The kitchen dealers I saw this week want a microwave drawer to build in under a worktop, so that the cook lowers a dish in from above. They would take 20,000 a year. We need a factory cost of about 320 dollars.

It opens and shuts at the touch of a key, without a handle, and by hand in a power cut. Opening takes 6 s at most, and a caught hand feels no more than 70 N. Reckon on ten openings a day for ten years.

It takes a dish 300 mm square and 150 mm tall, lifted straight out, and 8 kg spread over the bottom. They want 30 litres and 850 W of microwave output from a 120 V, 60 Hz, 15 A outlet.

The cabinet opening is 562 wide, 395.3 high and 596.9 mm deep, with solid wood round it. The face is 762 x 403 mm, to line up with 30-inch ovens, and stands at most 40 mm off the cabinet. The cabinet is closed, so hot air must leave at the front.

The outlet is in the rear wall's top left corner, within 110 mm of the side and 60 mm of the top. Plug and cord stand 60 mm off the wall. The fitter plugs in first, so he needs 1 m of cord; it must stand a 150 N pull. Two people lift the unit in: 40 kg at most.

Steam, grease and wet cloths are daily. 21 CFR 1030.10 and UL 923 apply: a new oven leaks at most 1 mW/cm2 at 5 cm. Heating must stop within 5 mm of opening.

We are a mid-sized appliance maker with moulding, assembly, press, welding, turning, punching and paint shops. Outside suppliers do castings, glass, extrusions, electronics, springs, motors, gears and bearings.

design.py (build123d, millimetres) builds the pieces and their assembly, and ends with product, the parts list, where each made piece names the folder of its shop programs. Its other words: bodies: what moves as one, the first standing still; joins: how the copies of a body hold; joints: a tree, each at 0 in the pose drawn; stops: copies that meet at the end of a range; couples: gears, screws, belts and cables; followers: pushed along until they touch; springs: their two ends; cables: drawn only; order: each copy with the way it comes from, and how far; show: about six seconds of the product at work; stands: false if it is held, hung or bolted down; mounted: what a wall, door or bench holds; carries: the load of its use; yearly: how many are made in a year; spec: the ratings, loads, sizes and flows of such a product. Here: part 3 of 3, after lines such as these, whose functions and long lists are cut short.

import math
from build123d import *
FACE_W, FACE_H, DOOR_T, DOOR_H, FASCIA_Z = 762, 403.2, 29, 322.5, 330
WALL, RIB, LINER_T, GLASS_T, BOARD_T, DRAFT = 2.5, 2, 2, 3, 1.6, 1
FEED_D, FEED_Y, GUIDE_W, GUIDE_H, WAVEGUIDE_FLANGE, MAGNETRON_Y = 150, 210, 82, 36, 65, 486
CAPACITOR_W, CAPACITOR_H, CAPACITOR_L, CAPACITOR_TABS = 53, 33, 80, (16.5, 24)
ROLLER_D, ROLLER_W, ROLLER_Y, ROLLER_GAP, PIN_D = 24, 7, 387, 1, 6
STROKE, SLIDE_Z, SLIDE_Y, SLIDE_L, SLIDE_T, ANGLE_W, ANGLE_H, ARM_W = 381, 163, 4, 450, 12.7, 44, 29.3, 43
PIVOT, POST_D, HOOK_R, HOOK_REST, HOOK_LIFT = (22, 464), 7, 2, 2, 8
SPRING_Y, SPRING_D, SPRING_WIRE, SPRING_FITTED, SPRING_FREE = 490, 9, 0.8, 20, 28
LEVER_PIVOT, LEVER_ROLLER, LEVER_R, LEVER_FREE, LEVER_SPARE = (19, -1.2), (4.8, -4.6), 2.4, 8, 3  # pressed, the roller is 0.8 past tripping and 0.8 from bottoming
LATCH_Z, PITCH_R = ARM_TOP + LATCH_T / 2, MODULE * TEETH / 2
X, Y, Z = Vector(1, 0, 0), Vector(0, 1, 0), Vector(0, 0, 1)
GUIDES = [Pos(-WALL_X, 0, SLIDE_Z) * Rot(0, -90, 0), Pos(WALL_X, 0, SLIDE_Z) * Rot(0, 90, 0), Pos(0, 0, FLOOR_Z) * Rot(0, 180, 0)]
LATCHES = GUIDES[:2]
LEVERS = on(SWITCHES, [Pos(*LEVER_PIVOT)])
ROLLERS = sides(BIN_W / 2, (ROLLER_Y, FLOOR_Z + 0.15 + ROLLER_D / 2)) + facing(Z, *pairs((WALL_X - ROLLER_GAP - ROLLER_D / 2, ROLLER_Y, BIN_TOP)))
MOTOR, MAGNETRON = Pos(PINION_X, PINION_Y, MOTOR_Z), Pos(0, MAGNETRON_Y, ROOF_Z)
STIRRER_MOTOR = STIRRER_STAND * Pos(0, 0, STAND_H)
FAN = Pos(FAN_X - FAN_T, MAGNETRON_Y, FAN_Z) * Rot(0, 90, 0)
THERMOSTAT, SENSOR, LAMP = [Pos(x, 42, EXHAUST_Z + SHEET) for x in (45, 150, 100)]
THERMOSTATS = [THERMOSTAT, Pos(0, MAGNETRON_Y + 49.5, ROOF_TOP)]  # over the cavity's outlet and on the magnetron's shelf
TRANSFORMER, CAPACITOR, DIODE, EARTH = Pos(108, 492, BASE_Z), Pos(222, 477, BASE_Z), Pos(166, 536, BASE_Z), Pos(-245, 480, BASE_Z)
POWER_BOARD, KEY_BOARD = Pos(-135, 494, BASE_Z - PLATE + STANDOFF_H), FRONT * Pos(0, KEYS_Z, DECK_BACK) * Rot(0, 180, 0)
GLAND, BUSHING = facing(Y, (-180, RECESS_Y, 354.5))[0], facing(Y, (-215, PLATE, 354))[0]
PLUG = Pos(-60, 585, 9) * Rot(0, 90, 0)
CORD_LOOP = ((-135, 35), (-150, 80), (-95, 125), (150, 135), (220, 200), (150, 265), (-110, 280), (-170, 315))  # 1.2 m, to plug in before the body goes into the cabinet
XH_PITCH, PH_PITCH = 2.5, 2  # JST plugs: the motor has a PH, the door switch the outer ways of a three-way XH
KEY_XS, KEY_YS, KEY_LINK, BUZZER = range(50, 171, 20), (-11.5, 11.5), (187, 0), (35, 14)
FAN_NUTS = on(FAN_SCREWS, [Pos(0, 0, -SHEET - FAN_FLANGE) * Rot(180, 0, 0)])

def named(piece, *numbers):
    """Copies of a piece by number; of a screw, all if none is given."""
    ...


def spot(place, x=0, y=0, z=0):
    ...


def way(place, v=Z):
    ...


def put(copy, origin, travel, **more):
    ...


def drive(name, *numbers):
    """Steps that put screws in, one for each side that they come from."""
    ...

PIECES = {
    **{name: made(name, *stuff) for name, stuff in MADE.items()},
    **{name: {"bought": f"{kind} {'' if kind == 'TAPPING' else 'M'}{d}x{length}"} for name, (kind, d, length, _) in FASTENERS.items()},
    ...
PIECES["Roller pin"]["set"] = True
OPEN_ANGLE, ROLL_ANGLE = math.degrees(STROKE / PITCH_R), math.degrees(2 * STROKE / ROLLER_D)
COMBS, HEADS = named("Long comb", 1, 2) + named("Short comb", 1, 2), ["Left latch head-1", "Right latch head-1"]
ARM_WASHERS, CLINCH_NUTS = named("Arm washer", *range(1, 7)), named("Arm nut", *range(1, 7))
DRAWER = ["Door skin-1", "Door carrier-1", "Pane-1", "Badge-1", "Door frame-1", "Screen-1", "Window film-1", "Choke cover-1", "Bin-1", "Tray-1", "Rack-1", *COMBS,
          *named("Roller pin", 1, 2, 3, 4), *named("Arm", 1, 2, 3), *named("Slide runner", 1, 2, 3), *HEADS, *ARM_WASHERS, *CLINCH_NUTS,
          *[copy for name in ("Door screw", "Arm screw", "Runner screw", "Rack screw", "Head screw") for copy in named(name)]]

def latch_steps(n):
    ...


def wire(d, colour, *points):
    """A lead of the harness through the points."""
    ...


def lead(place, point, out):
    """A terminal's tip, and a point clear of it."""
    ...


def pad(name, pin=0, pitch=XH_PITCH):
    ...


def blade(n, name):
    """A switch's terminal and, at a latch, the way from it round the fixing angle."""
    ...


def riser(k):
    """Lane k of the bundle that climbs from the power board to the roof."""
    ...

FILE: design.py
def harness():
    """Line runs through fuse, both cut-outs, both relays and interlock 1 to the transformer, and returns through interlock 3.

    Switch 2 feeds the heat relay's coil; switch 4, the monitor, shorts the line behind interlock 1 when the drawer is open.
    The leads end in insulated flag receptacles
    """
    top = lambda unit, height, pin: lead(unit, (10 * pin - 5, 0, height + 8), 4 * Z)
    core = lambda k: [spot(GLAND, z=-8), spot(GLAND, z=-16), (-200 - 4 * k, 436, 335), (-200 - 4 * k, 458, 280), (-198 - 4 * k, 484, 130)]
    primary = lambda pin: lead(TRANSFORMER, (24 * pin - 12, -44, 80), 25 * Z)
    secondary = lambda x: lead(TRANSFORMER, (x, 44, 80), 25 * Z)
    cathode = lambda pin: lead(MAGNETRON, (10 * pin - 5, 52, -72), 3 * Y) + [(10 * pin - 5, MAGNETRON_Y + 54, 172), (50, 532, 152 + 6 * pin)]
    can = lambda pin: lead(CAPACITOR, (22 * pin - 11, 49, CAPACITOR_TABS[0]), 14 * Y)
    fan = lambda pin: lead(FAN, (48, 12 * pin - 6, 20), 14 * X)
    loop = [(x, PLUG.position.Y, z) for x, z in CORD_LOOP]
    route = lambda d, colour, start, middle, end: wire(d, colour, *start, *middle, *end[::-1])
    leads = [
        route(9, "black", lead(PLUG, (-3, 0, 0), -30 * Z), [*loop, spot(GLAND, z=100)], [spot(GLAND, z=-8), spot(GLAND, z=50)]),
        route(3, "black", core(0), [], pad("line")), route(3, "white", core(1), [], pad("neutral")),
        route(3, "green", core(2), [(-205, 480, 70)], lead(EARTH, (16, 0, 2), 10 * X)),
        route(3, "black", pad("fused"), [(-198, 540, 180), (-198, 542, 285), (-60, 540, 300)], top(THERMOSTATS[1], 10, 0)),
        route(3, "black", top(THERMOSTATS[1], 10, 1), [(10, 510, 322), (-45, 380, 335), (-45, 130, 350), (30, 70, 362)], top(THERMOSTAT, 10, 0)),
        route(3, "black", top(THERMOSTAT, 10, 1), [(48, 80, 362), (-60, 150, 350), (-190, 300, 338), *riser(1)[::-1]], pad("live")),
        route(3, "brown", pad("heat"), [(-185, 470, 100)], blade(1, "COM")), route(3, "brown", blade(1, "NO"), [(-150, 450, 115), (-40, 450, 130)], primary(0)),
        route(3, "blue", primary(1), [(175, 450, 170)], blade(3, "COM")),
        route(3, "white", blade(3, "NO"), [(170, 470, 160), (60, 470, 145), (-40, 470, 135)], pad("heat return")),
        route(3, "brown", primary(0), [(180, 490, 200)], blade(4, "COM")), route(3, "white", blade(4, "NC"), [(200, 500, 228)], blade(3, "NO")),
        route(4, "red", secondary(0), [(200, 538, 110), (236, 542, 65)], can(1)), route(4, "red", can(0), [(220, 543, 55), (190, 520, 105), (170, 505, 135)], cathode(1)),
        route(3, "grey", pad("encoder", 1.5), [(-85, 425, 62), (-95, 160, 62)], lead(MOTOR, (-25, 48, 7), -12 * X)),
        route(5, "grey", lead(KEY_BOARD, (*KEY_LINK, BOARD_T), 8 * Z), [spot(BUSHING, z=-7), spot(BUSHING, z=20), (-215, 130, 320), *riser(5)[::-1], (-160, 485, 105)], pad("link")),
    ]
    for pin, (colour, contact) in enumerate((("black", "COM"), ("white", "NO"))):
        leads += [
            route(1.5, "yellow", pad("humidity", pin), [*riser(2 + pin), (-185, 280 - 8 * pin, 338), (-50, 125 - 8 * pin, 345), (140 + 8 * pin, 90, 356)], top(SENSOR, 5, pin)),
            route(2, colour, pad(("aux", "aux return")[pin]), [(0, 470 + 8 * pin, 145)], fan(pin)),
            route(2, colour, fan(pin), [(140 + 5 * pin, 470, 170), (140 + 5 * pin, 450, 290), (40 + 5 * pin, 260, 350)], top(STIRRER_MOTOR, 18, pin)),
            route(2, colour, top(STIRRER_MOTOR, 18, pin), [(70 + 8 * pin, 110, 358), (93 + 10 * pin, 56, 364)], top(LAMP, 12, pin)),
            route(3, "red", secondary(16 * pin - 8), [], cathode(pin)),
            route(1.5, "orange", pad("door", 2 * pin), [(-170, 534 + 4 * pin, 100)], blade(2, contact)),
            route(1.5, "blue", pad("motor", pin, PH_PITCH), [(-75 + 4 * pin, 425, 55), (-105 + 4 * pin, 160, 55)], lead(MOTOR, (-25, 39 + 2 * pin, 7), -12 * X)),
            route(1.5, "violet", pad("end", pin), [(0, 440 + 3 * pin, 105), (45 + 3 * pin, 430, 85), (60 + 3 * pin, 390, 48), (70 + 3 * pin, 240, 44), (88 + 3 * pin, 100, 40)], blade(5, contact)),
        ]
    return leads


product = {
    "name": "Built-in microwave drawer",
    "yearly": 20000,
    "pieces": PIECES,
    "bodies": {
        "case": [], "drawer": DRAWER, "pinion": ["Pinion-1", "Motor shaft-1", "Pinion washer-1", "Pinion screw-1"], "rotor": ["Fan rotor-1"],
        "stirrer": ["Stirrer-1", "Stirrer shaft-1"],
        **{f"roller {n}": [f"Roller-{n}"] for n in (1, 2, 3, 4)}, **{f"hook {n}": [f"Latch hook-{n}"] for n in (1, 2)},
        **{f"lever {n}": [f"Switch lever-{n}"] for n in (1, 2, 3, 4, 5)},
    },
    "joins": [
        # spot welds
        *[["Cavity shell-1", copy, "weld"] for copy in ("Cavity floor-1", "Front plate-1", "Waveguide-1", "Exhaust duct-1", "Flue-1", "Fixing angle-1", "Fixing angle-2")],
        ["Exhaust duct-1", "Front plate-1", "weld"], ["Exhaust duct-1", "Flue-1", "weld"], ["Waveguide-1", "Stirrer stand-1", "weld"],
        ["Cavity floor-1", "Fixing angle-3", "weld"], ["Cavity floor-1", "Front plate-1", "weld"],
        *[["Door frame-1", copy, "weld"] for copy in ("Screen-1", "Bin-1", *COMBS)],
        # elastic acrylic tape, whose thickness is not drawn
        *[["Door carrier-1", copy, "glue"] for copy in ("Door skin-1", "Pane-1")], ["Badge-1", "Door skin-1", "glue"], ["Window film-1", "Door frame-1", "glue"],
        *[["Fascia carrier-1", copy, "glue"] for copy in ("Fascia skin-1", "Key glass-1", "Key board-1")],
        ["Display-1", "Key board-1", "solder"],  # by a short flat lead that is not drawn
        *[[pin, "Bin-1", "stake"] for pin in named("Roller pin", 1, 2, 3, 4)], *[[post, "Base-1", "press"] for post in named("Standoff", *range(1, 7))],  # standoffs are clinched
        *[[nut, "Door frame-1", "press"] for nut in CLINCH_NUTS],
        ["Waveguide cover-1", "Cavity shell-1", "snap"], ["Stirrer-1", "Stirrer shaft-1", "snap"], ["Tray-1", "Bin-1", "rests"],
    ],
    "joints": [
        {"name": "drive", "type": "hinge", "on": "case", "moves": "pinion", "at": spot(MOTOR), "axis": [0, 0, -1], "range": [0, OPEN_ANGLE]},
        {"name": "drawer", "type": "slide", "on": "case", "moves": "drawer", "at": [0, 200, SLIDE_Z], "axis": [0, -1, 0], "range": [0, STROKE]},
        {"name": "stirrer", "type": "hinge", "on": "case", "moves": "stirrer", "at": spot(STIRRER_MOTOR), "axis": [0, 0, 1]},
        {"name": "fan", "type": "hinge", "on": "case", "moves": "rotor", "at": spot(FAN, z=10), "axis": [1, 0, 0]},
        *[{"name": f"roller {n}", "type": "hinge", "on": "drawer", "moves": f"roller {n}", "at": spot(p, z=ROLLER_W / 2), "axis": way(p)} for n, p in enumerate(ROLLERS, 1)],
        *[{"name": f"hook {n}", "type": "hinge", "on": "case", "moves": f"hook {n}", "at": spot(p, *PIVOT, LATCH_Z), "axis": way(p, -Z), "range": [-HOOK_REST, HOOK_LIFT]} for n, p in enumerate(LATCHES, 1)],
        *[{"name": f"lever {n}", "type": "hinge", "on": "case", "moves": f"lever {n}", "at": spot(p), "axis": way(p), "range": [-LEVER_SPARE, LEVER_FREE] if n < 5 else [-LEVER_SPARE - LEVER_FREE, 0]}
          for n, p in enumerate(LEVERS, 1)],
    ],
    "stops": [{"joint": "drawer", "at": 0, "between": ["Choke cover-1", "Front plate-1"]}, {"joint": "drawer", "at": STROKE, "between": ["Slide runner-1", "Slide rail-1"]},
              *[{"joint": f"hook {n}", "at": at, "between": [f"Latch hook-{n}", f"Latch bracket-{n}"]} for n in (1, 2) for at in (-HOOK_REST, HOOK_LIFT)]],
    "couples": [{"follows": "drawer", "drive": "drive", "ratio": math.radians(PITCH_R), "between": ["Rack-1", "Pinion-1"]}],
    "followers": [
        *[{"joint": f"hook {n}", "between": [f"Latch hook-{n}", HEADS[n - 1]], "toward": -1} for n in (1, 2)],
        *[{"joint": f"lever {n}", "between": [f"Switch lever-{n}", HEADS[(n - 1) // 2] if n < 5 else "Rack-1"], "toward": 1} for n in (1, 2, 3, 4, 5)],
    ],
    "springs": [{"copy": f"Latch spring-{n}", "from": [f"hook {n}", spot(p, PIVOT[0], SPRING_Y, LATCH_Z)], "to": ["case", spot(p, PIVOT[0] + SPRING_FITTED, SPRING_Y, LATCH_Z)]} for n, p in enumerate(LATCHES, 1)],
    "cables": harness(),
    "order": [
        {"put": ["Cavity shell-1"]}, put("Fixing angle-1", -X, 60), put("Fixing angle-2", X, 60),
        {"group": "feed", "steps": [{"put": ["Waveguide-1"]}, put("Stirrer stand-1", Z, 30)]}, put("@feed", Z, 60),
        {"group": "ducts", "steps": [{"put": ["Exhaust duct-1"]}, put("Flue-1", Y, 40)]}, put("@ducts", Z, 90),
        {"group": "floor", "steps": [{"put": ["Cavity floor-1"]}, put("Fixing angle-3", -Z, 60)]}, put("@floor", -Z, 270), put("Front plate-1", -Y, 40),
        put(["Stirrer motor-1", "Stirrer shaft-1"], Z, 120), put(["Thermostat-1", "Thermostat-2", "Humidity sensor-1", "Lamp-1"], Z, 100),
        {"put": ["Magnetron-1"], "path": [[0, 0, -70], [0, 130, 0]]}, *drive("Magnetron screw"), put(["Fan-1", "Fan rotor-1"], Y, 130), *drive("Fan screw"),
        *[{"put": [f"Fan nut-{n}"], "path": [[-10, 0, 0], [0, math.copysign(12, p.position.Y - MAGNETRON_Y), 0], [0, 0, -120]]} for n, p in enumerate(FAN_NUTS, 1)],
        put("Fan shroud-1", -Z, 110), put("Air duct-1", Y, 140), *drive("Roof screw"),
        *[{"put": [copy], "path": [[0, 0, -70], [0, -320, 0]]} for copy in ("Stirrer-1", "Waveguide cover-1")],
        *[{"put": [f"Slide rail-{n}", f"Slide runner-{n}"], "path": [way(g, 3 * Z + 20 * Y), way(g, 60 * Z)]} for n, g in enumerate(GUIDES, 1)], *drive("Slide screw"),
        {"group": "drawer", "steps": [
            {"put": ["Door frame-1"]}, put(CLINCH_NUTS, -Y, 20), put("Screen-1", -Y, 40), put(COMBS, Y, 40), put("Bin-1", Y, 40), {"put": ["Window film-1"], "path": [[0, 30, 0], [0, 0, 220]]},
            *[{"group": f"roller {n}", "steps": [{"put": [f"Roller-{n}"]}, put(f"Roller pin-{n}", way(p), 20)]} for n, p in enumerate(ROLLERS, 1)],
            *[put(f"@roller {n}", way(p), 120) for n, p in enumerate(ROLLERS, 1)],
            put(named("Arm", 1, 2, 3), Y, 450), put(ARM_WASHERS, Y, 20), *drive("Arm screw"),
            {"group": "front", "steps": [{"put": ["Door carrier-1"]}, put("Door skin-1", -Y, 50), put(["Pane-1", "Badge-1"], -Y, 20)]},
            put("@front", -Y, 50), put("Choke cover-1", Y, 480), *drive("Door screw"), put("Tray-1", Z, 250)]},
        put("@drawer", -Y, 470), *drive("Runner screw"), put("Rack-1", -Z, 60), *drive("Rack screw"), *latch_steps(1), *latch_steps(2),
        {"group": "motor", "steps": [{"put": ["Motor bracket-1"]}, put(["Gear motor-1", "Motor shaft-1"], Z, 50), *drive("Motor screw"), put("Pinion-1", -Z, 30),
                                     put("Pinion washer-1", -Z, 20), *drive("Pinion screw")]},
        {"put": ["@motor"], "path": [[-20, 0, 0], [0, 0, -80]]}, {"put": named("Bracket screw"), "path": [[-60, 0, 0], [0, 0, -80]]},
        {"group": "base", "steps": [
            {"put": ["Base-1"]}, put(named("Standoff", *range(1, 7)), -Z, 40),
            put(["Switch-5", "Switch lever-5"], Z, 60), put("Nut plate-1", Z, 60),
            put(["Transformer-1", "Capacitor-1", "Power board-1", "Earth terminal-1"], Z, 100), put("Diode-1", Y, 30),
            put("Capacitor strap-1", Z, 100), *drive("Base screw"), *drive("End switch screw"), *drive("Transformer screw"), *drive("Board screw"), *drive("Earth screw"), put("Lock washer-1", -Z, 30), put("Earth nut-1", -Z, 30)]},
        put("@base", -Z, 130), *drive("Foot screw"),
        {"group": "fascia", "steps": [
            {"put": ["Fascia carrier-1"]}, put("Fascia skin-1", -Y, 40), put("Key glass-1", -Y, 20),
            {"group": "keys", "steps": [{"put": ["Key board-1"]}, put("Display-1", -Y, 20)]}, put("@keys", Y, 40), put("Fascia back-1", Y, 40), *drive("Trim screw")]},
        put("@fascia", -Y, 50), *drive("Fascia screw"), put("Grommet-1", Y, 30),
        {"group": "recess", "steps": [{"put": ["Cord recess-1"]}, put("Cord gland-1", Y, 120), put("Gland nut-1", -Y, 30)]},
        put("Rear cover-1", Y, 30), put("@recess", -X, 140), *drive("Rear screw"), put("Top cover-1", Z, 70), *drive("Top screw"),
        put("Left panel-1", -X, 130), put("Right panel-1", X, 130), put("Mounting flange-1", X, 130), put("Mounting flange-2", -X, 130), *drive("Panel screw"), put("Plug-1", Y, 30),
    ],
    "show": [{"move": {"drive": OPEN_ANGLE, "roller 1": -ROLL_ANGLE, "roller 2": ROLL_ANGLE}, "seconds": 2.5},
             {"move": {"drive": 0, "roller 1": 0, "roller 2": 0}, "seconds": 2.5},
             {"light": True, "move": {"stirrer": 360, "fan": 2160}, "seconds": 1.5, "steady": True}],
    "carries": [{"on": ["Tray-1"], "newtons": 90}],
    "spec": {
        "size": [FACE_W, None, FACE_H], "grams": 35800, "volts": 120, "watts": 1670,
        "work": [{"drive": "drive", "by": "motor", "out": "drawer", "travel": STROKE, "newtons": 30, "rated": 1500}],
        "loads": [{"joint": "drawer", "newtons": 200}],
    },
    "stands": False,
    "mounted": ["Base-1", "Mounting flange-1", "Mounting flange-2"],  # the base only lies on the shelf, under the installer's anti-tip block
}
